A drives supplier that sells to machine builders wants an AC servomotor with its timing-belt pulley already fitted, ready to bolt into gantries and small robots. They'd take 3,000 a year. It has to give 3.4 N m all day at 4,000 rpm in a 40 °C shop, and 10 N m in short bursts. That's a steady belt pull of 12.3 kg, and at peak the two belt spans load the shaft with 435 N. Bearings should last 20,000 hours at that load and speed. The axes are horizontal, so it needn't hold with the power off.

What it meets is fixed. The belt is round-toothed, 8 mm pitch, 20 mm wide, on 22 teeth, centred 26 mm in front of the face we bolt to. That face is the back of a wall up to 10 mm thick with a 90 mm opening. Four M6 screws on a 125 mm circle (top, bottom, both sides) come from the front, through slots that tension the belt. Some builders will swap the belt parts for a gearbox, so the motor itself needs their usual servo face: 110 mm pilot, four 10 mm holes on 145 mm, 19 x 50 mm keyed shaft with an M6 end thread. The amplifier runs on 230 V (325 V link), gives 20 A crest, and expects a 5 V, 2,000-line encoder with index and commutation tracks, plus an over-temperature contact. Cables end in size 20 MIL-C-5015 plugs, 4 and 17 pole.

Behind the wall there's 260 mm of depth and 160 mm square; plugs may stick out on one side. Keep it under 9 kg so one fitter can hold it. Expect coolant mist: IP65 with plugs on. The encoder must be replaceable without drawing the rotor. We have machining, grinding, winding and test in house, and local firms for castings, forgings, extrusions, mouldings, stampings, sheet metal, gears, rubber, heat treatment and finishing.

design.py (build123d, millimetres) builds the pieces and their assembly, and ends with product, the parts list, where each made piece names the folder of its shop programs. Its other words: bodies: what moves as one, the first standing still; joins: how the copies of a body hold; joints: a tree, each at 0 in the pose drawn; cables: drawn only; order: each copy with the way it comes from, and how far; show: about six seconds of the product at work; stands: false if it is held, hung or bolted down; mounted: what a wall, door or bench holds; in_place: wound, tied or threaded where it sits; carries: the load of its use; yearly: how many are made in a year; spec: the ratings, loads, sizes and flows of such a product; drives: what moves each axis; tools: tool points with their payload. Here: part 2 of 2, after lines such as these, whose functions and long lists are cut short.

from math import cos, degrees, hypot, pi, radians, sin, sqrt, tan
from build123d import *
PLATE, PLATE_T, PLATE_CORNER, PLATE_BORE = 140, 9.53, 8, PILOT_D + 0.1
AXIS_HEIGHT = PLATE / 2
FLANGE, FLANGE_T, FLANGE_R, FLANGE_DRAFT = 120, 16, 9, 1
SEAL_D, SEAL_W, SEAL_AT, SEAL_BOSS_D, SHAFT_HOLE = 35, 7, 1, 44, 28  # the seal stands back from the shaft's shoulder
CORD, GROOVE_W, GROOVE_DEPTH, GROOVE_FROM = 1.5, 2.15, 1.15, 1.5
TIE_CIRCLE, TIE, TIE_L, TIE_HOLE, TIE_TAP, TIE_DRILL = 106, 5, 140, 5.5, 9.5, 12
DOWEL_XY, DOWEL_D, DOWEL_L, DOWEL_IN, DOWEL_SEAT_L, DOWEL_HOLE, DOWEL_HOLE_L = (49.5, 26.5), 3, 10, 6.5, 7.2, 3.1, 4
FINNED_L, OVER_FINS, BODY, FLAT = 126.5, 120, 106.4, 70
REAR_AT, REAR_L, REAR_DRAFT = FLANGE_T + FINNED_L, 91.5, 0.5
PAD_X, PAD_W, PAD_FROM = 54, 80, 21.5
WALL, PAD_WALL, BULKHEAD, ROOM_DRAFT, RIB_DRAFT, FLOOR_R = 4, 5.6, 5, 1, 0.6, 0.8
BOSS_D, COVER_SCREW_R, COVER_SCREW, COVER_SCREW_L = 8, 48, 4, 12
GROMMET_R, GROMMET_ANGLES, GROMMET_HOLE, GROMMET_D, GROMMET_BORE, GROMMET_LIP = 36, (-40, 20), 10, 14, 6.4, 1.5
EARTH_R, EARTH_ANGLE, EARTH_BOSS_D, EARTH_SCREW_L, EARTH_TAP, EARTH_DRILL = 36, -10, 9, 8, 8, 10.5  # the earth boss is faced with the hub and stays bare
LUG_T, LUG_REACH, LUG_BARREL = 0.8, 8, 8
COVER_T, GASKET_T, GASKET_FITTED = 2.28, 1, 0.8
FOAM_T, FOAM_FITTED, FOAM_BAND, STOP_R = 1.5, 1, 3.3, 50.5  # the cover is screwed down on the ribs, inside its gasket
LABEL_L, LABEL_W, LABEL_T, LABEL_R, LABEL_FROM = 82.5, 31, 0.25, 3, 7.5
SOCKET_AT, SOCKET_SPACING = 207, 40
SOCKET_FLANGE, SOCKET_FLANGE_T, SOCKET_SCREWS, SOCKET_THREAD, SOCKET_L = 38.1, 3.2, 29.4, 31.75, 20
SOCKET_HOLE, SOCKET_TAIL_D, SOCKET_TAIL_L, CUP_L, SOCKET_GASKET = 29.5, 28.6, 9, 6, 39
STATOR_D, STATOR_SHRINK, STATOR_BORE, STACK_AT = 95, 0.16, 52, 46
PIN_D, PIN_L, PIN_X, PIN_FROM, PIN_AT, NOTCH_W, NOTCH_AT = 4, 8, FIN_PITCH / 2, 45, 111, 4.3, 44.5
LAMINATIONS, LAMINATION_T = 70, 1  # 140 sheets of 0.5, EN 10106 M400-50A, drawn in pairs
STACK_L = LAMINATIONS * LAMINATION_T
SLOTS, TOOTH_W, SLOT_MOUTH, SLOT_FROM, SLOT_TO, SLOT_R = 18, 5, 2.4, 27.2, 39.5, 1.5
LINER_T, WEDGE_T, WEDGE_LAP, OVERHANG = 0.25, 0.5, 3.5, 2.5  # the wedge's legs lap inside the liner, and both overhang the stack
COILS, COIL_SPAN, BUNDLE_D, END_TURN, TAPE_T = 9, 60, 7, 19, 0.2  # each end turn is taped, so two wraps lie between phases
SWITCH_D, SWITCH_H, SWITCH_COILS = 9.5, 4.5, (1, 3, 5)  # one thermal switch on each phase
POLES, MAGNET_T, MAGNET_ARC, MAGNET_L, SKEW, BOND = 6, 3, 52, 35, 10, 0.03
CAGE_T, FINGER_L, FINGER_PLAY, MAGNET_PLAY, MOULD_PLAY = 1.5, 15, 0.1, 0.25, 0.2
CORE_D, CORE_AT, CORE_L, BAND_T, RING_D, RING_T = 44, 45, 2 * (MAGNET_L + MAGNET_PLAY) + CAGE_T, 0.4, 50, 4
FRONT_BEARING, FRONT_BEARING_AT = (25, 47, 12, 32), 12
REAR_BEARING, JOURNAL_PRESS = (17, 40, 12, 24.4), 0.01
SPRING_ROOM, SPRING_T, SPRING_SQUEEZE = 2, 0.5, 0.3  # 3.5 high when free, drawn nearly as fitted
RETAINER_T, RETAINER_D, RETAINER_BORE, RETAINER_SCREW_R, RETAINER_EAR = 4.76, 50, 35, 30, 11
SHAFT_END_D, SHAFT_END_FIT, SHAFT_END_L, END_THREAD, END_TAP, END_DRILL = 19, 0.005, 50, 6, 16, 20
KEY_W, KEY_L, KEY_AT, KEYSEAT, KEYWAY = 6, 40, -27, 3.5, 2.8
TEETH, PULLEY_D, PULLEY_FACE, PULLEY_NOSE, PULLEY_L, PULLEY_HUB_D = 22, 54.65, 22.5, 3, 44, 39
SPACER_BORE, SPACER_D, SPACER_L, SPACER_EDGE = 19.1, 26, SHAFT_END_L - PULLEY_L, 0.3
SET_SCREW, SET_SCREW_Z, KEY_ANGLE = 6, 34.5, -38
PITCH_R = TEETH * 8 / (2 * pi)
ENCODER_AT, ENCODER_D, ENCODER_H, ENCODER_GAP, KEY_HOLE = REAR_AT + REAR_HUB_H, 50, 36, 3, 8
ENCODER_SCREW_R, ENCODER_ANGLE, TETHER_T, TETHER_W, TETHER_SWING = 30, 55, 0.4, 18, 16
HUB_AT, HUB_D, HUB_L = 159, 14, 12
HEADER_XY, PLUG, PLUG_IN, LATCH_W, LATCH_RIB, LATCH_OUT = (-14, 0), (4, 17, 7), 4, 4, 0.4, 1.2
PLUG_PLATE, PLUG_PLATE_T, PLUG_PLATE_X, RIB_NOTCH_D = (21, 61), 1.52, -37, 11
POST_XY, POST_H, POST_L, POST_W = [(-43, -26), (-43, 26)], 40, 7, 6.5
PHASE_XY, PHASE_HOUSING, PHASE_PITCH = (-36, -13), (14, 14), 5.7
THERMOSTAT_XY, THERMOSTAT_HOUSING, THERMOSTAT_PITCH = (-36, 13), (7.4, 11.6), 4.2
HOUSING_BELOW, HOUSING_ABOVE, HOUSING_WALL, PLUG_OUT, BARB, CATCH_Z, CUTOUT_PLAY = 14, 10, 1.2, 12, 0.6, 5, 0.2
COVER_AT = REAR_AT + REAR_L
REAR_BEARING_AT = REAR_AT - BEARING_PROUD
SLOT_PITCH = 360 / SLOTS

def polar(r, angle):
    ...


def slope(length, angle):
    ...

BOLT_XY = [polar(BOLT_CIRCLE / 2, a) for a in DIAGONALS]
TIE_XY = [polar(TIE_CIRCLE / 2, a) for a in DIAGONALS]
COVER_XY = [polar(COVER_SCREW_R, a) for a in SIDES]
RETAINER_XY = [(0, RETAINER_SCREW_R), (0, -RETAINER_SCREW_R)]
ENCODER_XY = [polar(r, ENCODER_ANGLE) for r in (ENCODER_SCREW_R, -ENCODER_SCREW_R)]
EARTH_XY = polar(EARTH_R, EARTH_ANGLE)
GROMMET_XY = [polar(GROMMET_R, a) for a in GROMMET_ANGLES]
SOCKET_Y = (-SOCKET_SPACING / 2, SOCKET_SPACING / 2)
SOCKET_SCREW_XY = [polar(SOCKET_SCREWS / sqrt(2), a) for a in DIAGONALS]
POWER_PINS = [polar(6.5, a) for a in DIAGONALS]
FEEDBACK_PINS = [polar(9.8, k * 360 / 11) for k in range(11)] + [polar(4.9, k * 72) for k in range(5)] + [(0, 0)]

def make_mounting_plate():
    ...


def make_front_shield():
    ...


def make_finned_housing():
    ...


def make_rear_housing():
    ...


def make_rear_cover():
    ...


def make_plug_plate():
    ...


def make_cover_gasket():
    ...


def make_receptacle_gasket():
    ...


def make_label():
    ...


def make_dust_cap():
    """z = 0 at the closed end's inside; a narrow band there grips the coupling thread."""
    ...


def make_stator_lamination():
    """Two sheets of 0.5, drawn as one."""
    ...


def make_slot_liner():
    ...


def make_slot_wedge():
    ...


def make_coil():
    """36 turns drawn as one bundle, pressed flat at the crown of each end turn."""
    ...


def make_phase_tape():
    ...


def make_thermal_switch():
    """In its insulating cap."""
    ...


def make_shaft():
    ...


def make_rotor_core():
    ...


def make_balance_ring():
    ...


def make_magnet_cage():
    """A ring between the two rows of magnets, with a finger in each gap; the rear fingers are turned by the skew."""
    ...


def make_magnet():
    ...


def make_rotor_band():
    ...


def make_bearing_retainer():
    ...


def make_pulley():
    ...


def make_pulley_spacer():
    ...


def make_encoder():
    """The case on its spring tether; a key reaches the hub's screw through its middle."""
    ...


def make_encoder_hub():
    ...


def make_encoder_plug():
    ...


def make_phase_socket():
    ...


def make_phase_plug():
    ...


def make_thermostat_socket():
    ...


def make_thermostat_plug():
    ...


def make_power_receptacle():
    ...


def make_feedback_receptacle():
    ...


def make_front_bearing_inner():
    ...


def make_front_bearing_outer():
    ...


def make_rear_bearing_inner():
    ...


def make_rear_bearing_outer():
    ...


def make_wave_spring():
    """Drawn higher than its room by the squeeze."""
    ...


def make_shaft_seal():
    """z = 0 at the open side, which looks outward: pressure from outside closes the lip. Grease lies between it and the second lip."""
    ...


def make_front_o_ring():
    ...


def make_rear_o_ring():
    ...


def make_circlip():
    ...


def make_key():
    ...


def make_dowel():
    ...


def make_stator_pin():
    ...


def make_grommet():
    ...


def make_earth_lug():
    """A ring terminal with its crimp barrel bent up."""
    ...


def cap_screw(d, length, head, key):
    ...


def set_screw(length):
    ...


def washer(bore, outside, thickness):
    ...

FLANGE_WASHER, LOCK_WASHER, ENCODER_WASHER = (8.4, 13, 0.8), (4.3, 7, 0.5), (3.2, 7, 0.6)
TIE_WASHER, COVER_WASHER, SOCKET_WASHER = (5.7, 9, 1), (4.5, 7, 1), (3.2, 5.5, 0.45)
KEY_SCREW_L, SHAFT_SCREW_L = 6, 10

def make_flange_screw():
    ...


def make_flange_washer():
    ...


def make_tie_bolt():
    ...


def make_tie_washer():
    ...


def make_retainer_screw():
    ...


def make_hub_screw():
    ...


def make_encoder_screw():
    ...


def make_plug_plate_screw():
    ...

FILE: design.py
def make_encoder_washer():
    return washer(*ENCODER_WASHER)


def make_receptacle_screw():
    return cap_screw(3, 10, 5.5, 2.5)


def make_receptacle_washer():
    return washer(*SOCKET_WASHER)


def make_earth_screw():
    return cap_screw(4, EARTH_SCREW_L, 7, 3)


def make_lock_washer():
    return washer(*LOCK_WASHER)


def make_cover_washer():
    return washer(*COVER_WASHER)


def make_cover_screw():
    return cap_screw(COVER_SCREW, COVER_SCREW_L, 7, 3)


def make_key_set_screw():
    return set_screw(KEY_SCREW_L)


def make_shaft_set_screw():
    return set_screw(SHAFT_SCREW_L)


# ---------------------------------------------------------------- assembly

MOTOR = Location((0, 0, AXIS_HEIGHT), (-90, 0, 0))
SLOT_ANGLES = [SLOT_PITCH * (k + 0.5) for k in range(SLOTS)]
COIL_ANGLES = [k * 360 / COILS for k in range(COILS)]
COIL_TOP = STACK_AT + STACK_L + END_TURN
SOCKET_X = PAD_X + GASKET_FITTED
GASKET_SINK = (GASKET_T - GASKET_FITTED) / 2
PULLEY_AT = -SHAFT_END_L
BELT_AT = PULLEY_AT + PULLEY_NOSE + PULLEY_FACE / 2
PLUG_AT = ENCODER_AT + ENCODER_H - PLUG_IN
PANEL_AT = REAR_AT + POST_H + PLUG_PLATE_T
CAGE_AT = CORE_AT + MAGNET_PLAY + MAGNET_L
SWITCH_ANGLES = [COIL_ANGLES[k] for k in SWITCH_COILS]


def at(station, xy=(0, 0), turn=0):
    return MOTOR * Pos(*xy, station) * Rot(0, 0, turn)


def radial(station, angle, r):
    """z points away from the shaft, x along it."""
    return at(station, turn=angle) * Pos(r, 0, 0) * Rot(0, 90, 0)


def on_pad(y, x, xy=(0, 0)):
    return MOTOR * Pos(x, y, SOCKET_AT) * Rot(0, 90, 0) * Pos(*xy)


if __name__ == "__main__":
    lamination, liner, wedge, coil, magnet = make_stator_lamination(), make_slot_liner(), make_slot_wedge(), make_coil(), make_magnet()
    dowel, grommet, ring, cap, gasket = make_dowel(), make_grommet(), make_balance_ring(), make_dust_cap(), make_receptacle_gasket()
    tape, switch, plate_screw = make_phase_tape(), make_thermal_switch(), make_plug_plate_screw()
    flange_screw, flange_washer, tie_bolt, tie_washer = make_flange_screw(), make_flange_washer(), make_tie_bolt(), make_tie_washer()
    retainer_screw, encoder_screw, cover_screw, lock_washer = make_retainer_screw(), make_encoder_screw(), make_cover_screw(), make_lock_washer()
    socket_screw, socket_washer, cover_washer, encoder_washer = make_receptacle_screw(), make_receptacle_washer(), make_cover_washer(), make_encoder_washer()
    label_z = LABEL_FROM + LABEL_L / 2
    assembly = Compound(children=[
        at(-PLATE_T) * make_mounting_plate(),  # Mounting plate-1
        at(0) * make_front_shield(),  # Front shield-1
        at(FLANGE_T) * make_finned_housing(),  # Finned housing-1
        at(REAR_AT) * make_rear_housing(),  # Rear housing-1
        at(COVER_AT - (FOAM_FITTED + FOAM_T) / 2) * make_cover_gasket(),  # Cover gasket-1
        at(COVER_AT) * make_rear_cover(),  # Rear cover-1
        *[at(COVER_AT + COVER_T, xy) * cover_washer for xy in COVER_XY],  # Cover washer
        *[at(COVER_AT + COVER_T + COVER_WASHER[2], xy) * cover_screw for xy in COVER_XY],  # Cover screw
        *[at(FLANGE_T, xy) * flange_washer for xy in BOLT_XY],  # Flange washer
        *[at(FLANGE_T + FLANGE_WASHER[2], xy) * flange_screw for xy in BOLT_XY],  # Flange screw
        *[at(REAR_AT + BULKHEAD, xy) * tie_washer for xy in TIE_XY],  # Tie washer
        *[at(REAR_AT + BULKHEAD + TIE_WASHER[2], xy) * tie_bolt for xy in TIE_XY],  # Tie bolt
        *[at(s, DOWEL_XY) * dowel for s in (FLANGE_T + DOWEL_IN - DOWEL_L, REAR_AT - DOWEL_IN)],  # Dowel
        at(FLANGE_T + GROOVE_FROM + GROOVE_W / 2) * make_front_o_ring(),  # Front O-ring-1
        at(REAR_AT - GROOVE_FROM - GROOVE_W / 2) * make_rear_o_ring(),  # Rear O-ring-1
        Location((0, REAR_AT + label_z, AXIS_HEIGHT + BODY / 2 + slope(label_z, REAR_DRAFT)), (REAR_DRAFT, 0, 0)) * make_label(),  # Label-1
        *[at(STACK_AT + k * LAMINATION_T) * lamination for k in range(LAMINATIONS)],  # Stator lamination
        at(PIN_AT, (PIN_X, PIN_FROM)) * Rot(-90, 0, 0) * make_stator_pin(),  # Stator pin-1
        *[at(STACK_AT - OVERHANG, polar(SLOT_TO, a), a + 180) * liner for a in SLOT_ANGLES],  # Slot liner
        *[at(STACK_AT - OVERHANG, polar(SLOT_FROM, a), a) * wedge for a in SLOT_ANGLES],  # Slot wedge
        *[at(STACK_AT + STACK_L / 2, turn=a) * coil for a in COIL_ANGLES],  # Coil
        *[at(STACK_AT + STACK_L / 2, turn=a) * Rot(flip, 0, 0) * tape for flip in (0, 180) for a in COIL_ANGLES],  # Phase tape
        *[at(COIL_TOP, polar(GROMMET_R, a)) * switch for a in SWITCH_ANGLES],  # Thermal switch
        at(0, turn=KEY_ANGLE) * make_shaft(),  # Shaft-1
        at(CORE_AT) * make_rotor_core(),  # Rotor core-1
        *[at(s) * ring for s in (CORE_AT - RING_T, CORE_AT + CORE_L)],  # Balance ring
        at(CAGE_AT) * make_magnet_cage(),  # Magnet cage-1
        *[at(s, turn=k * 360 / POLES + turn) * magnet for s, turn in ((CAGE_AT - MAGNET_L, 0), (CAGE_AT + CAGE_T, SKEW)) for k in range(POLES)],  # Magnet
        at(CORE_AT - RING_T) * make_rotor_band(),  # Rotor band-1
        at(FRONT_BEARING_AT) * make_front_bearing_inner(),  # Front bearing inner-1
        at(FRONT_BEARING_AT) * make_front_bearing_outer(),  # Front bearing outer-1
        at(FRONT_BEARING_AT - SPRING_ROOM - SPRING_SQUEEZE / 2) * make_wave_spring(),  # Wave spring-1
        at(SEAL_AT) * make_shaft_seal(),  # Shaft seal-1
        at(REAR_BEARING_AT) * make_rear_bearing_inner(),  # Rear bearing inner-1
        at(REAR_BEARING_AT) * make_rear_bearing_outer(),  # Rear bearing outer-1
        at(REAR_BEARING_AT + REAR_BEARING[2]) * make_circlip(),  # Circlip-1
        at(REAR_BEARING_AT - RETAINER_T) * make_bearing_retainer(),  # Bearing retainer-1
        *[at(REAR_AT + BULKHEAD, xy) * lock_washer for xy in RETAINER_XY],  # Lock washer
        *[at(REAR_AT + BULKHEAD + LOCK_WASHER[2], xy) * retainer_screw for xy in RETAINER_XY],  # Retainer screw
        *[at(REAR_AT, xy) * grommet for xy in GROMMET_XY],  # Grommet
        at(ENCODER_AT, EARTH_XY, -90) * make_earth_lug(),  # Earth lug-1
        at(ENCODER_AT + LUG_T, EARTH_XY) * lock_washer,  # Lock washer-3
        at(ENCODER_AT + LUG_T + LOCK_WASHER[2], EARTH_XY) * make_earth_screw(),  # Earth screw-1
        at(ENCODER_AT) * make_encoder(),  # Encoder-1
        at(HUB_AT) * make_encoder_hub(),  # Encoder hub-1
        at(HUB_AT + HUB_L) * make_hub_screw(),  # Hub screw-1
        at(PLUG_AT, HEADER_XY) * make_encoder_plug(),  # Encoder plug-1
        *[at(ENCODER_AT + TETHER_T, xy) * encoder_washer for xy in ENCODER_XY],  # Encoder washer
        *[at(ENCODER_AT + TETHER_T + ENCODER_WASHER[2], xy) * encoder_screw for xy in ENCODER_XY],  # Encoder screw
        at(REAR_AT + POST_H, (PLUG_PLATE_X, 0)) * make_plug_plate(),  # Plug plate-1
        *[at(PANEL_AT, xy) * plate_screw for xy in POST_XY],  # Plug plate screw
        at(PANEL_AT, PHASE_XY) * make_phase_socket(),  # Phase socket-1
        at(PANEL_AT + HOUSING_ABOVE, PHASE_XY) * make_phase_plug(),  # Phase plug-1
        at(PANEL_AT, THERMOSTAT_XY) * make_thermostat_socket(),  # Thermostat socket-1
        at(PANEL_AT + HOUSING_ABOVE, THERMOSTAT_XY) * make_thermostat_plug(),  # Thermostat plug-1
        *[on_pad(y, PAD_X - GASKET_SINK) * gasket for y in SOCKET_Y],  # Receptacle gasket
        on_pad(SOCKET_Y[0], SOCKET_X) * make_power_receptacle(),  # Power receptacle-1
        on_pad(SOCKET_Y[1], SOCKET_X) * make_feedback_receptacle(),  # Feedback receptacle-1
        *[on_pad(y, SOCKET_X + SOCKET_FLANGE_T, xy) * socket_washer for y in SOCKET_Y for xy in SOCKET_SCREW_XY],  # Receptacle washer
        *[on_pad(y, SOCKET_X + SOCKET_FLANGE_T + SOCKET_WASHER[2], xy) * socket_screw for y in SOCKET_Y for xy in SOCKET_SCREW_XY],  # Receptacle screw
        *[on_pad(y, SOCKET_X + SOCKET_FLANGE_T + SOCKET_L) * cap for y in SOCKET_Y],  # Dust cap
        radial(KEY_AT, KEY_ANGLE, SHAFT_END_D / 2 - KEYSEAT) * make_key(),  # Key-1
        at(PULLEY_AT, turn=KEY_ANGLE) * make_pulley(),  # Pulley-1
        at(-SPACER_L) * make_pulley_spacer(),  # Pulley spacer-1
        radial(PULLEY_AT + SET_SCREW_Z, KEY_ANGLE, SHAFT_END_D / 2 - KEYSEAT + KEY_W + KEY_SCREW_L) * make_key_set_screw(),  # Key set screw-1
        radial(PULLEY_AT + SET_SCREW_Z, KEY_ANGLE + 90, (SHAFT_END_D + SHAFT_END_FIT) / 2 + SHAFT_SCREW_L) * make_shaft_set_screw(),  # Shaft set screw-1
    ])


def copies(name, count):
    return [f"{name}-{k + 1}" for k in range(count)]


def made(folder, material, finish, **more):
    return {"folder": folder, "material": material, "finish": finish, **more}


def bought(name, material, finish, grams, **more):
    return {"bought": name, "material": material, "finish": finish, "grams": grams, **more}


def way(angle):
    """The direction that points away from the shaft at this angle."""
    x, y = polar(1, angle)
    return [x, 0, -y]


def lead(d, colour, *points):
    """A wire through (x, y, station) points about the shaft, each with its direction."""
    return {"d": d, "finish": f"{colour} plastic", "through": [["frame", [x, s, AXIS_HEIGHT - y], [u, w, -v]] for (x, y, s), (u, v, w) in points]}


def around(r, angle, station, sense=1):
    """A point of a wire that runs round the shaft."""
    return (*polar(r, angle), station), (*polar(sense, angle + 90), 0)


def along(xy, station):
    return (*xy, station), (0, 0, 1)


def cup(y, pin):
    """The end of a wire in a receptacle's solder cup."""
    return (SOCKET_X - SOCKET_TAIL_L - CUP_L, y + pin[1], SOCKET_AT - pin[0]), (1, 0, 0)


def to_socket(hole, angle, sense, r, station, contact):
    """From the grommet at this angle, about a third of the way round the encoder, up into a contact of a socket."""
    run = [around(r, angle + sense * a, station, sense) for a in (20, 60, 98)]
    return [along(hole, REAR_AT), along(hole, REAR_AT + BULKHEAD + GROMMET_LIP), *run, along(contact, PANEL_AT - HOUSING_BELOW)]


def pigtail(d, colour, contact, y, pin):
    """From a contact of a plug, over the encoder, to its cup."""
    back, bend = PANEL_AT + HOUSING_ABOVE + PLUG_OUT, PIGTAIL_X - contact[0]
    return lead(d, colour, along(contact, back), ((PIGTAIL_X, contact[1], back + bend), (1, 0, 0)), cup(y, pin))


def phase_lead(colour, sense, r, station, contact):
    """From the first coil of a phase to the phase socket."""
    angle = GROMMET_ANGLES[0]
    hole = polar(GROMMET_R - 0.7 if sense else GROMMET_R + 1.4, angle + 2 * sense)
    start = [around(GROMMET_R - 0.7, angle + sense * 360 / COILS, COIL_TOP + 1, -sense), around(GROMMET_R - 0.7, angle + 13 * sense, COIL_TOP + 1, -sense)] if sense else [along(hole, COIL_TOP)]
    return lead(PHASE_WIRE, colour, *start, *to_socket(hole, angle, -1, r, station, contact))


def link(first, last, height):
    """A sleeved run of winding wire outside the rear end turns, from one coil's outer leg to another's."""
    start, end, station = COIL_ANGLES[first] - 15, COIL_ANGLES[first] + (last - first) % COILS * 360 / COILS - 15, STACK_AT + STACK_L
    middle = [around(LINK_R, a, station + height) for a in range(round(start) + 20, round(end), 20)]
    return lead(LINK_WIRE, "#d8c27a", around(LINK_R - 1.3, start, station + 14.5), *middle, around(LINK_R - 1.3, end, station + 14.5))


def switch_link(first, last):
    """From one thermal switch to the next."""
    return lead(SENSOR_WIRE, "yellow", around(GROMMET_R, first + SWITCH_ARC, SWITCH_AT), around(GROMMET_R + 2, (first + last) / 2, SWITCH_AT),
                around(GROMMET_R, last - SWITCH_ARC, SWITCH_AT))


def thermostat_lead(side, start, contact):
    """From an end of the chain of switches to the thermostat socket."""
    angle = GROMMET_ANGLES[1]
    return lead(SENSOR_WIRE, "yellow", *start, *to_socket(polar(GROMMET_R + side, angle), angle, 1, THERMOSTAT_R + side, ENCODER_AT, contact))


def put(*names, come, travel):
    return {"put": list(names), "from": come, "travel": travel}


PHASE_WIRE, LINK_WIRE, SENSOR_WIRE, HARNESS = 2, 1.2, 1.4, 4.5
LINK_R, RETURN_R, THERMOSTAT_R, PIGTAIL_X = 45.5, 42.3, 38.5, -25
SWITCH_AT, SWITCH_ARC = COIL_TOP + SWITCH_H / 2, degrees(SWITCH_D / 2 / GROMMET_R)
PHASE_CONTACTS = [(PHASE_XY[0] + u * PHASE_PITCH / 2, PHASE_XY[1] + v * PHASE_PITCH / 2) for u, v in ((1, 1), (-1, 1), (1, -1))]
THERMOSTAT_CONTACTS = [(THERMOSTAT_XY[0], THERMOSTAT_XY[1] + v * THERMOSTAT_PITCH / 2) for v in (-1, 1)]
LUG_XY = (EARTH_XY[0], EARTH_XY[1] - LUG_REACH)
FRONT, REAR, SIDE, UP, DOWN = [0, -1, 0], [0, 1, 0], [1, 0, 0], [0, 0, 1], [0, 0, -1]
RATED, PEAK, RPM = 3.4, 10, 4000
BLACK = "#2b2c30 paint"
STACK, LINERS, WEDGES, WINDING = copies("Stator lamination", LAMINATIONS), copies("Slot liner", SLOTS), copies("Slot wedge", SLOTS), copies("Coil", COILS)
MAGNETS, CAPS, RECEPTACLES = copies("Magnet", 2 * POLES), copies("Dust cap", 2), ["Power receptacle-1", "Feedback receptacle-1"]
TAPES, SWITCHES = copies("Phase tape", 2 * COILS), copies("Thermal switch", len(SWITCH_COILS))
ENCODER = "hollow-shaft optical encoder 50 x 36, bore 8, 2000 lines, index, 6-pole commutation, RS-422 drivers, 5 V 0.2 A, 120 C"
COIL_IN_SLOT = [WINDING[(k + 2) // 2 % COILS if k % 2 == 0 else (k - 1) // 2] for k in range(SLOTS)]

product = {
    "name": "Brushless AC servomotor with timing pulley",
    "yearly": 3000,
    "pieces": {
        "Mounting plate": made("mounting_plate", "mild steel S235", "#55575a paint"),
        "Front shield": made("front_shield", "aluminium A380", BLACK),
        "Finned housing": made("finned_housing", "aluminium 6063-T6", BLACK),
        "Rear housing": made("rear_housing", "aluminium A380", BLACK),
        "Rear cover": made("rear_cover", "aluminium 5052-H32", BLACK),  # its inner face stays bare
        "Cover gasket": made("cover_gasket", "foam", "black rubber"),  # closed-cell neoprene sponge
        "Receptacle gasket": made("receptacle_gasket", "rubber NBR", "black rubber"),
        "Label": made("label", "PET", "#d9412e plastic"),
        "Dust cap": made("dust_cap", "LDPE", "#e02a18 plastic", flexible=True),
        "Stator lamination": made("stator_lamination", "electrical steel M400-50A", "steel"),  # fully annealed, with an insulating core plate on both faces
        "Slot liner": made("slot_liner", "PPSU", "#efe8d2 plastic", flexible=True),
        "Slot wedge": made("slot_wedge", "PPSU", "#efe8d2 plastic", flexible=True),
        "Shaft": made("shaft", "steel C45", "steel"),
        "Rotor core": made("rotor_core", "free-cutting steel 11SMnPb30", "steel"),
        "Balance ring": made("balance_ring", "aluminium 6061-T6", "aluminium"),
        "Bearing retainer": made("bearing_retainer", "mild steel S235", "zinc steel"),
        "Magnet cage": made("magnet_cage", "PPS-GF40", "#6b5a3c plastic"),
        "Pulley spacer": made("pulley_spacer", "free-cutting steel 11SMnPb30", "blackened steel"),
        "Plug plate": made("plug_plate", "galvanised steel DX51D", "zinc steel"),
        "Pulley": bought("flanged timing pulley HTD 22-8M-20, finished bore 19 H7, keyway 6, tapped for two set screws", "steel C45", "#5c2c1e paint", 410,
                         threads=[{"male": False, "d": SET_SCREW, "pitch": 1, "from": [*polar(PULLEY_HUB_D / 2, a), SET_SCREW_Z], "to": [*polar(r, a), SET_SCREW_Z]}
                                  for a, r in ((0, SHAFT_END_D / 2 + KEYWAY), (90, SHAFT_END_D / 2))]),
        "Encoder": bought(ENCODER, "aluminium", "black plastic", 110),
        "Encoder hub": bought(ENCODER, "stainless steel 304", "steel", 10),
        "Coil": bought("enamelled copper winding wire 1.0 mm, class H, 36 turns, laced and varnished", "copper", "copper", 71),  # the wire is bought, the coil wound in place
        "Phase tape": bought("aramid insulating tape 0.1, class H, half-lapped", "fabric", "#efe8d2 plastic", 0.3),
        "Magnet": bought("NdFeB arc magnet N35SH, R25 x R22 x 35", "steel", "nickel", 17),  # sintered neodymium iron boron
        "Rotor band": bought("glass banding tape with epoxy, 0.4 thick", "fabric", "#c9b46a plastic", 9),  # glass fibre in cured epoxy
        "Thermal switch": bought("bimetal thermal switch, normally closed, 150 C, 2.5 A, in a double insulating cap with sleeved leads, reinforced insulation 3.75 kV", "PPSU", "white plastic", 2),
        "Encoder plug": bought("keyed crimp plug for the encoder, 16 pins, 120 C", "PBT-GF30", "white plastic", 1),
        "Phase socket": bought("Molex Mega-Fit panel-mount socket, 4 circuits, 600 V 23 A, 120 C", "PA6 V0", "black plastic", 7),
        "Phase plug": bought("Molex Mega-Fit latching plug, 4 circuits, 600 V 23 A, 120 C", "PA6 V0", "black plastic", 6),
        "Thermostat socket": bought("Molex Mini-Fit Sigma panel-mount socket, 2 circuits, 125 C", "PA6 V0", "white plastic", 3),
        "Thermostat plug": bought("Molex Mini-Fit Sigma latching plug, 2 circuits, 125 C", "PA6 V0", "white plastic", 2),
        # The receptacles' olive colour is that of their conductive plating
        "Power receptacle": bought("JL04V-2E20-4PE receptacle, MS3102 size 20-4, 4 pins, 23 A, earth pin D bonded to the shell", "aluminium", "#4c4f38 paint", 48),
        "Feedback receptacle": bought("MS3102R20-29P receptacle, 17 pins, conductive shell", "aluminium", "#4c4f38 paint", 50),
        "Front bearing inner": {"bought": "BEARING 6005"},
        "Front bearing outer": {"bought": "BEARING 6005"},
        "Rear bearing inner": {"bought": "BEARING 6203"},
        "Rear bearing outer": {"bought": "BEARING 6203"},
        "Wave spring": bought("wave spring washer for a 47 bearing bore, 46.4 x 39.4 x 0.5, 4 waves, 3.5 free, 130 N at 2", "spring steel", "blackened steel", 2, flexible=True),
        "Shaft seal": bought("radial shaft seal DIN 3760 AS 24 x 35 x 7, FKM, two lips, packed with grease", "rubber FKM", "black rubber", 6),
        "Front O-ring": {"bought": "ORING 90x1.5"},
        "Rear O-ring": {"bought": "ORING 93x1.5"},
        "Circlip": bought("circlip DIN 471 17 x 1", "spring steel", "blackened steel", 1, flexible=True),
        "Key": bought("parallel key DIN 6885 A 6 x 6 x 40", "steel C45", "steel", 11),
        "Dowel": {"bought": "ISO2338 3x10"},
        "Stator pin": {"bought": "ISO2338 4x8"},
        "Grommet": bought("push-in rubber grommet, bore 6.4, hole 10, wall 5", "rubber NBR", "black rubber", 1),
        "Earth lug": bought("ring terminal M4 for 1.5 mm2", "copper", "tin", 1),
        # Screws without a serrated washer go in with medium thread-locker
        "Flange screw": {"bought": "ISO4762 M8x25", "finish": BLACK},
        "Flange washer": bought("serrated safety washer M8, 8.4 x 13 x 0.8", "spring steel", BLACK, 0.5),
        "Tie bolt": bought("socket-head tie bolt M5 x 140, thread 22 long, class 8.8, headed and rolled to order", "steel", "blackened steel", 23,
                           threads=[{"male": True, "d": TIE, "pitch": 0.8, "from": [0, 0, -TIE_L], "to": [0, 0, 22 - TIE_L]}]),
        "Tie washer": bought("bonded sealing washer M5, 5.7 x 9 x 1", "steel", "zinc steel", 0.3),
        "Retainer screw": {"bought": "ISO4762 M4x10"},  # 1 N m
        "Lock washer": bought("serrated safety washer M4, 4.3 x 7 x 0.5", "spring steel", "zinc steel", 0.1),
        "Earth screw": {"bought": "ISO4762 M4x8"},
        "Hub screw": {"bought": "ISO4762 M4x12"},
        "Encoder screw": {"bought": "ISO4762 M3x8"},
        "Plug plate screw": {"bought": "ISO4762 M3x8"},
        "Encoder washer": bought("conical spring lock washer DIN 6796 M3, 3.2 x 7 x 0.6", "spring steel", "blackened steel", 0.15),  # keeps the preload on the thin tether; drawn pressed flat
        "Receptacle screw": {"bought": "ISO4762 M3x10", "finish": "blackened steel"},  # with thread sealant
        "Receptacle washer": bought("serrated safety washer M3, 3.2 x 5.5 x 0.45", "spring steel", "blackened steel", 0.05),
        "Cover screw": {"bought": "ISO4762 M4x12", "finish": BLACK},
        "Cover washer": bought("bonded sealing washer M4, 4.5 x 7 x 1", "steel", BLACK, 0.2),
        "Key set screw": {"bought": "ISO4026 M6x6", "finish": "blackened steel"},
        "Shaft set screw": {"bought": "ISO4026 M6x10", "finish": "blackened steel"},
    },
    "bodies": {
        "frame": ["Mounting plate-1"],
        "rotor": ["Shaft-1", "Rotor core-1", *copies("Balance ring", 2), "Magnet cage-1", *MAGNETS, "Rotor band-1", "Front bearing inner-1", "Rear bearing inner-1",
                  "Circlip-1", "Encoder hub-1", "Hub screw-1", "Key-1", "Pulley spacer-1", "Pulley-1", "Key set screw-1", "Shaft set screw-1"],
    },
    "joints": [{"name": "shaft", "type": "hinge", "on": "frame", "moves": "rotor", "at": [0, 0, AXIS_HEIGHT], "axis": REAR}],
    # 0.5 N m for each ampere of crest current, 61 V crest per 1000 rpm and 1.2 ohms between lines
    "drives": [{"joint": "shaft", "by": ["Stator lamination-1", "Magnet-1"], "rated": RATED, "peak": PEAK, "speed": 6 * RPM}],
    # A motor is rated by torque: the payload is the weight that its rated torque holds on the belt's pitch line
    "tools": [{"on": "Pulley-1", "at": [PITCH_R, BELT_AT, AXIS_HEIGHT], "payload_kg": 12.3}],
    "joins": [
        *[[a, b, "glue"] for a, b in zip(STACK, STACK[1:])],  # bonding varnish, baked under pressure
        *[[sheet, "Finned housing-1", "press"] for sheet in STACK],  # shrunk into the housing at 200 C, with heat-resistant retaining compound
        ["Stator pin-1", "Finned housing-1", "press"],  # flush with the groove's floor, with retaining compound, which also seals it
        *[[liner, STACK[0], "glue"] for liner in LINERS],  # impregnating varnish
        *[[piece, coil, "glue"] for pieces in (LINERS, WEDGES) for piece, coil in zip(pieces, COIL_IN_SLOT)],
        *[[tape, coil, "glue"] for tape, coil in zip(TAPES, 2 * WINDING)],
        *[[switch, TAPES[k], "glue"] for switch, k in zip(SWITCHES, SWITCH_COILS)],
        *[[piece, "Shaft-1", "press"] for piece in ("Rotor core-1", "Balance ring-1", "Balance ring-2", "Front bearing inner-1", "Rear bearing inner-1")],
        *[[magnet, piece, "glue"] for magnet in MAGNETS for piece in ("Rotor core-1", "Rotor band-1")],
        ["Magnet cage-1", "Rotor core-1", "glue"],
        *[[ring, "Rotor band-1", "glue"] for ring in copies("Balance ring", 2)],
        ["Circlip-1", "Shaft-1", "snap"],
        *[[dowel, "Finned housing-1", "press"] for dowel in copies("Dowel", 2)],
        ["Shaft seal-1", "Front shield-1", "press"],
        *[[grommet, "Rear housing-1", "snap"] for grommet in copies("Grommet", 2)],
        ["Encoder plug-1", "Encoder-1", "press"],  # pushed in and held by its latch
        *[[f"{name} socket-1", piece, "snap"] for name in ("Phase", "Thermostat") for piece in ("Plug plate-1", f"{name} plug-1")],
        ["Cover gasket-1", "Rear cover-1", "glue"],  # self-adhesive on that side
        *[[cap, receptacle, "press"] for cap, receptacle in zip(CAPS, RECEPTACLES)],
        ["Label-1", "Rear housing-1", "glue"],
    ],
    # Rails, all from the amplifier in its cabinet, which has the fuses, the current limit and the stop circuit's contactor:
    #   U, V, W: 230 V, crest currents 6.8 A continuous and 20 A peak, which the amplifier's I2t limit cuts back after 2 s; power receptacle A, B, C,
    #     sleeved cups, 1.5 mm2 PTFE leads, phase plug and socket, coils 1, 9 and 8, links to the star point
    #   earth: power receptacle D, which is bonded to its shell, to the lug on the bare boss of the rear housing; the other housings are bolted to that on bare
    #     turned faces, the cover with its bare inner face on the four bare rib tops, and both shells through serrated washers and their screws
    #   encoder: 5 V, 0.2 A; feedback receptacle to the encoder's plug, with the A, B and index pairs and three commutation lines
    #   thermostat: 24 V, 10 mA, to the amplifier's over-temperature input; feedback receptacle, thermostat plug and socket, double-insulated leads, three switches in series
    "cables": [
        phase_lead("black", -1, GROMMET_R + 1.5, ENCODER_AT - 1.5, PHASE_CONTACTS[0]),
        phase_lead("white", 0, GROMMET_R + 4.5, ENCODER_AT, PHASE_CONTACTS[1]),
        phase_lead("red", 1, GROMMET_R + 1.5, ENCODER_AT + 1.5, PHASE_CONTACTS[2]),
        *[pigtail(PHASE_WIRE, colour, contact, SOCKET_Y[0], pin) for colour, contact, pin in zip(("black", "white", "red"), PHASE_CONTACTS, POWER_PINS)],
        lead(PHASE_WIRE, "green", along(LUG_XY, ENCODER_AT + LUG_BARREL), along((ENCODER_SCREW_R, SOCKET_Y[0] + POWER_PINS[3][1]), ENCODER_AT + ENCODER_H - 2),
             cup(SOCKET_Y[0], POWER_PINS[3])),
        *[link(k % COILS, (k + 3) % COILS, 5 + 2 * (k % 3)) for k in range(7, 13)],
        link(4, 5, 12),
        link(5, 6, 12),
        *map(switch_link, SWITCH_ANGLES, SWITCH_ANGLES[1:]),
        thermostat_lead(-1, [around(GROMMET_R - 1, SWITCH_ANGLES[0] - SWITCH_ARC, SWITCH_AT, -1)], THERMOSTAT_CONTACTS[0]),
        thermostat_lead(1, [around(GROMMET_R + 3, SWITCH_ANGLES[-1] - SWITCH_ARC + 2, SWITCH_AT, -1),
                            *[around(RETURN_R, a, SWITCH_AT - 1, -1) for a in range(round(SWITCH_ANGLES[-1]) - 40, round(SWITCH_ANGLES[0]) - 1, -40)]], THERMOSTAT_CONTACTS[1]),
        *[pigtail(SENSOR_WIRE, "yellow", contact, SOCKET_Y[1], pin) for contact, pin in zip(THERMOSTAT_CONTACTS, FEEDBACK_PINS[3:5])],
        # Twelve cores, each to its own cup, drawn as one bundle
        lead(HARNESS, "grey", along(HEADER_XY, PLUG_AT + PLUG[2]), ((HEADER_XY[0] + 16, SOCKET_Y[1] / 3, SOCKET_AT + 8), (0.91, 0.41, 0)), cup(SOCKET_Y[1], (0, 0))),
    ],
    "order": [
        put("Rear housing-1", come=REAR, travel=10),
        put(*copies("Grommet", 2), come=FRONT, travel=15),
        put("Rear O-ring-1", come=FRONT, travel=10),
        {"group": "rotor", "steps": [
            put("Shaft-1", come=REAR, travel=10),
            put("Balance ring-1", come=REAR, travel=130),
            put("Rotor core-1", come=REAR, travel=130),
            put("Magnet cage-1", come=REAR, travel=110),
            # The magnets go on unmagnetised; the rotor is magnetised once its band has cured
            *[put(magnet, come=way(k * 360 / POLES + k // POLES * SKEW + MAGNET_ARC / 2), travel=15) for k, magnet in enumerate(MAGNETS)],
            put("Balance ring-2", come=REAR, travel=60),
            {"put": ["Rotor band-1"], "in_place": "wound"},
            put("Bearing retainer-1", come=REAR, travel=35),
            put("Rear bearing inner-1", "Rear bearing outer-1", come=REAR, travel=30),
            put("Circlip-1", come=REAR, travel=15),
            put("Front bearing inner-1", "Front bearing outer-1", come=FRONT, travel=80)]},
        put("@rotor", come=FRONT, travel=40),
        put("Lock washer-1", "Lock washer-2", come=REAR, travel=90),
        put(*copies("Retainer screw", 2), come=REAR, travel=100),
        {"group": "stator", "steps": [
            *[put(sheet, come=REAR, travel=5) for sheet in STACK],
            put(*LINERS, come=REAR, travel=80),
            *[{"put": [coil], "in_place": "wound"} for coil in WINDING],
            put(*WEDGES, come=REAR, travel=95),
            *[{"put": [tape], "in_place": "wound"} for tape in TAPES],
            put(*SWITCHES, come=REAR, travel=10)]},
        {"group": "housed stator", "steps": [
            put("Finned housing-1", come=REAR, travel=10),
            put("Stator pin-1", come=DOWN, travel=18),
            put("@stator", come=REAR, travel=120),
            put("Dowel-1", come=FRONT, travel=10),
            put("Dowel-2", come=REAR, travel=10)]},

        # The five leads go through their grommets in the open, and are drawn taut from behind as the housings close
        # Against the magnets' pull, a jig holds the shaft between its two centres and slides the housing on rods through its tie holes
        put("@housed stator", come=FRONT, travel=205),
        {"group": "front end", "steps": [
            put("Front shield-1", come=FRONT, travel=10),
            put("Front O-ring-1", come=REAR, travel=10),
            put("Wave spring-1", come=REAR, travel=20)]},
        put("@front end", come=FRONT, travel=80),
        put(*copies("Tie washer", 4), come=REAR, travel=90),
        put(*copies("Tie bolt", 4), come=REAR, travel=230),
        put("Shaft seal-1", come=FRONT, travel=60),
        put("Encoder-1", "Encoder hub-1", come=REAR, travel=80),
        put("Hub screw-1", come=REAR, travel=80),
        put(*copies("Encoder washer", 2), come=REAR, travel=80),
        put(*copies("Encoder screw", 2), come=REAR, travel=85),
        # The stator's leads reach out of the housing, where their crimped contacts click into the sockets
        {"group": "sockets", "steps": [put("Plug plate-1", come=REAR, travel=10), put("Phase socket-1", "Thermostat socket-1", come=REAR, travel=20)]},
        put("@sockets", come=REAR, travel=70),
        put(*copies("Plug plate screw", 2), come=REAR, travel=60),
        # The receptacles are wired on the bench; their plugs and the earth lug pass through their holes
        put(*copies("Receptacle gasket", 2), come=SIDE, travel=10),
        put(*RECEPTACLES, come=SIDE, travel=25),
        put(*copies("Receptacle washer", 8), come=SIDE, travel=25),
        put(*copies("Receptacle screw", 8), come=SIDE, travel=35),
        put("Earth lug-1", come=REAR, travel=80),
        put("Lock washer-3", come=REAR, travel=80),
        put("Earth screw-1", come=REAR, travel=90),
        put("Encoder plug-1", "Phase plug-1", "Thermostat plug-1", come=REAR, travel=55),
        {"group": "cover", "steps": [put("Rear cover-1", come=REAR, travel=10), put("Cover gasket-1", come=FRONT, travel=10)]},
        put("@cover", come=REAR, travel=10),
        put(*copies("Cover washer", 4), come=REAR, travel=10),
        put(*copies("Cover screw", 4), come=REAR, travel=20),
        put("Label-1", come=UP, travel=15),
        put("Mounting plate-1", come=FRONT, travel=55),
        put(*copies("Flange washer", 4), come=REAR, travel=30),
        put(*copies("Flange screw", 4), come=REAR, travel=40),
        put("Pulley spacer-1", come=FRONT, travel=55),
        put("Key-1", come=way(KEY_ANGLE), travel=10),
        put("Pulley-1", come=FRONT, travel=50),
        put("Key set screw-1", come=way(KEY_ANGLE), travel=15),
        put("Shaft set screw-1", come=way(KEY_ANGLE + 90), travel=15),
        put(*CAPS, come=SIDE, travel=20),
    ],
    "show": [{"move": {"shaft": 90}, "seconds": 0.8}, {"move": {"shaft": 180}, "seconds": 0.8}, {"move": {"shaft": 1080}, "seconds": 2.4, "steady": True},
             {"move": {"shaft": 0}, "seconds": 2}],
    "stands": False,
    "mounted": ["Mounting plate-1"],
    "carries": [{"on": ["Pulley-1"], "newtons": 435}],  # both spans of the belt at peak torque
    "spec": {"grams": 8400, "volts": 230, "watts": 1400, "ip": 65, "loads": [{"joint": "shaft", "newton_metres": PEAK}],
             "mates": [["Front shield-1", "PCD 145"], ["Mounting plate-1", "PCD 125"], ["Shaft-1", "M6"]]},
}
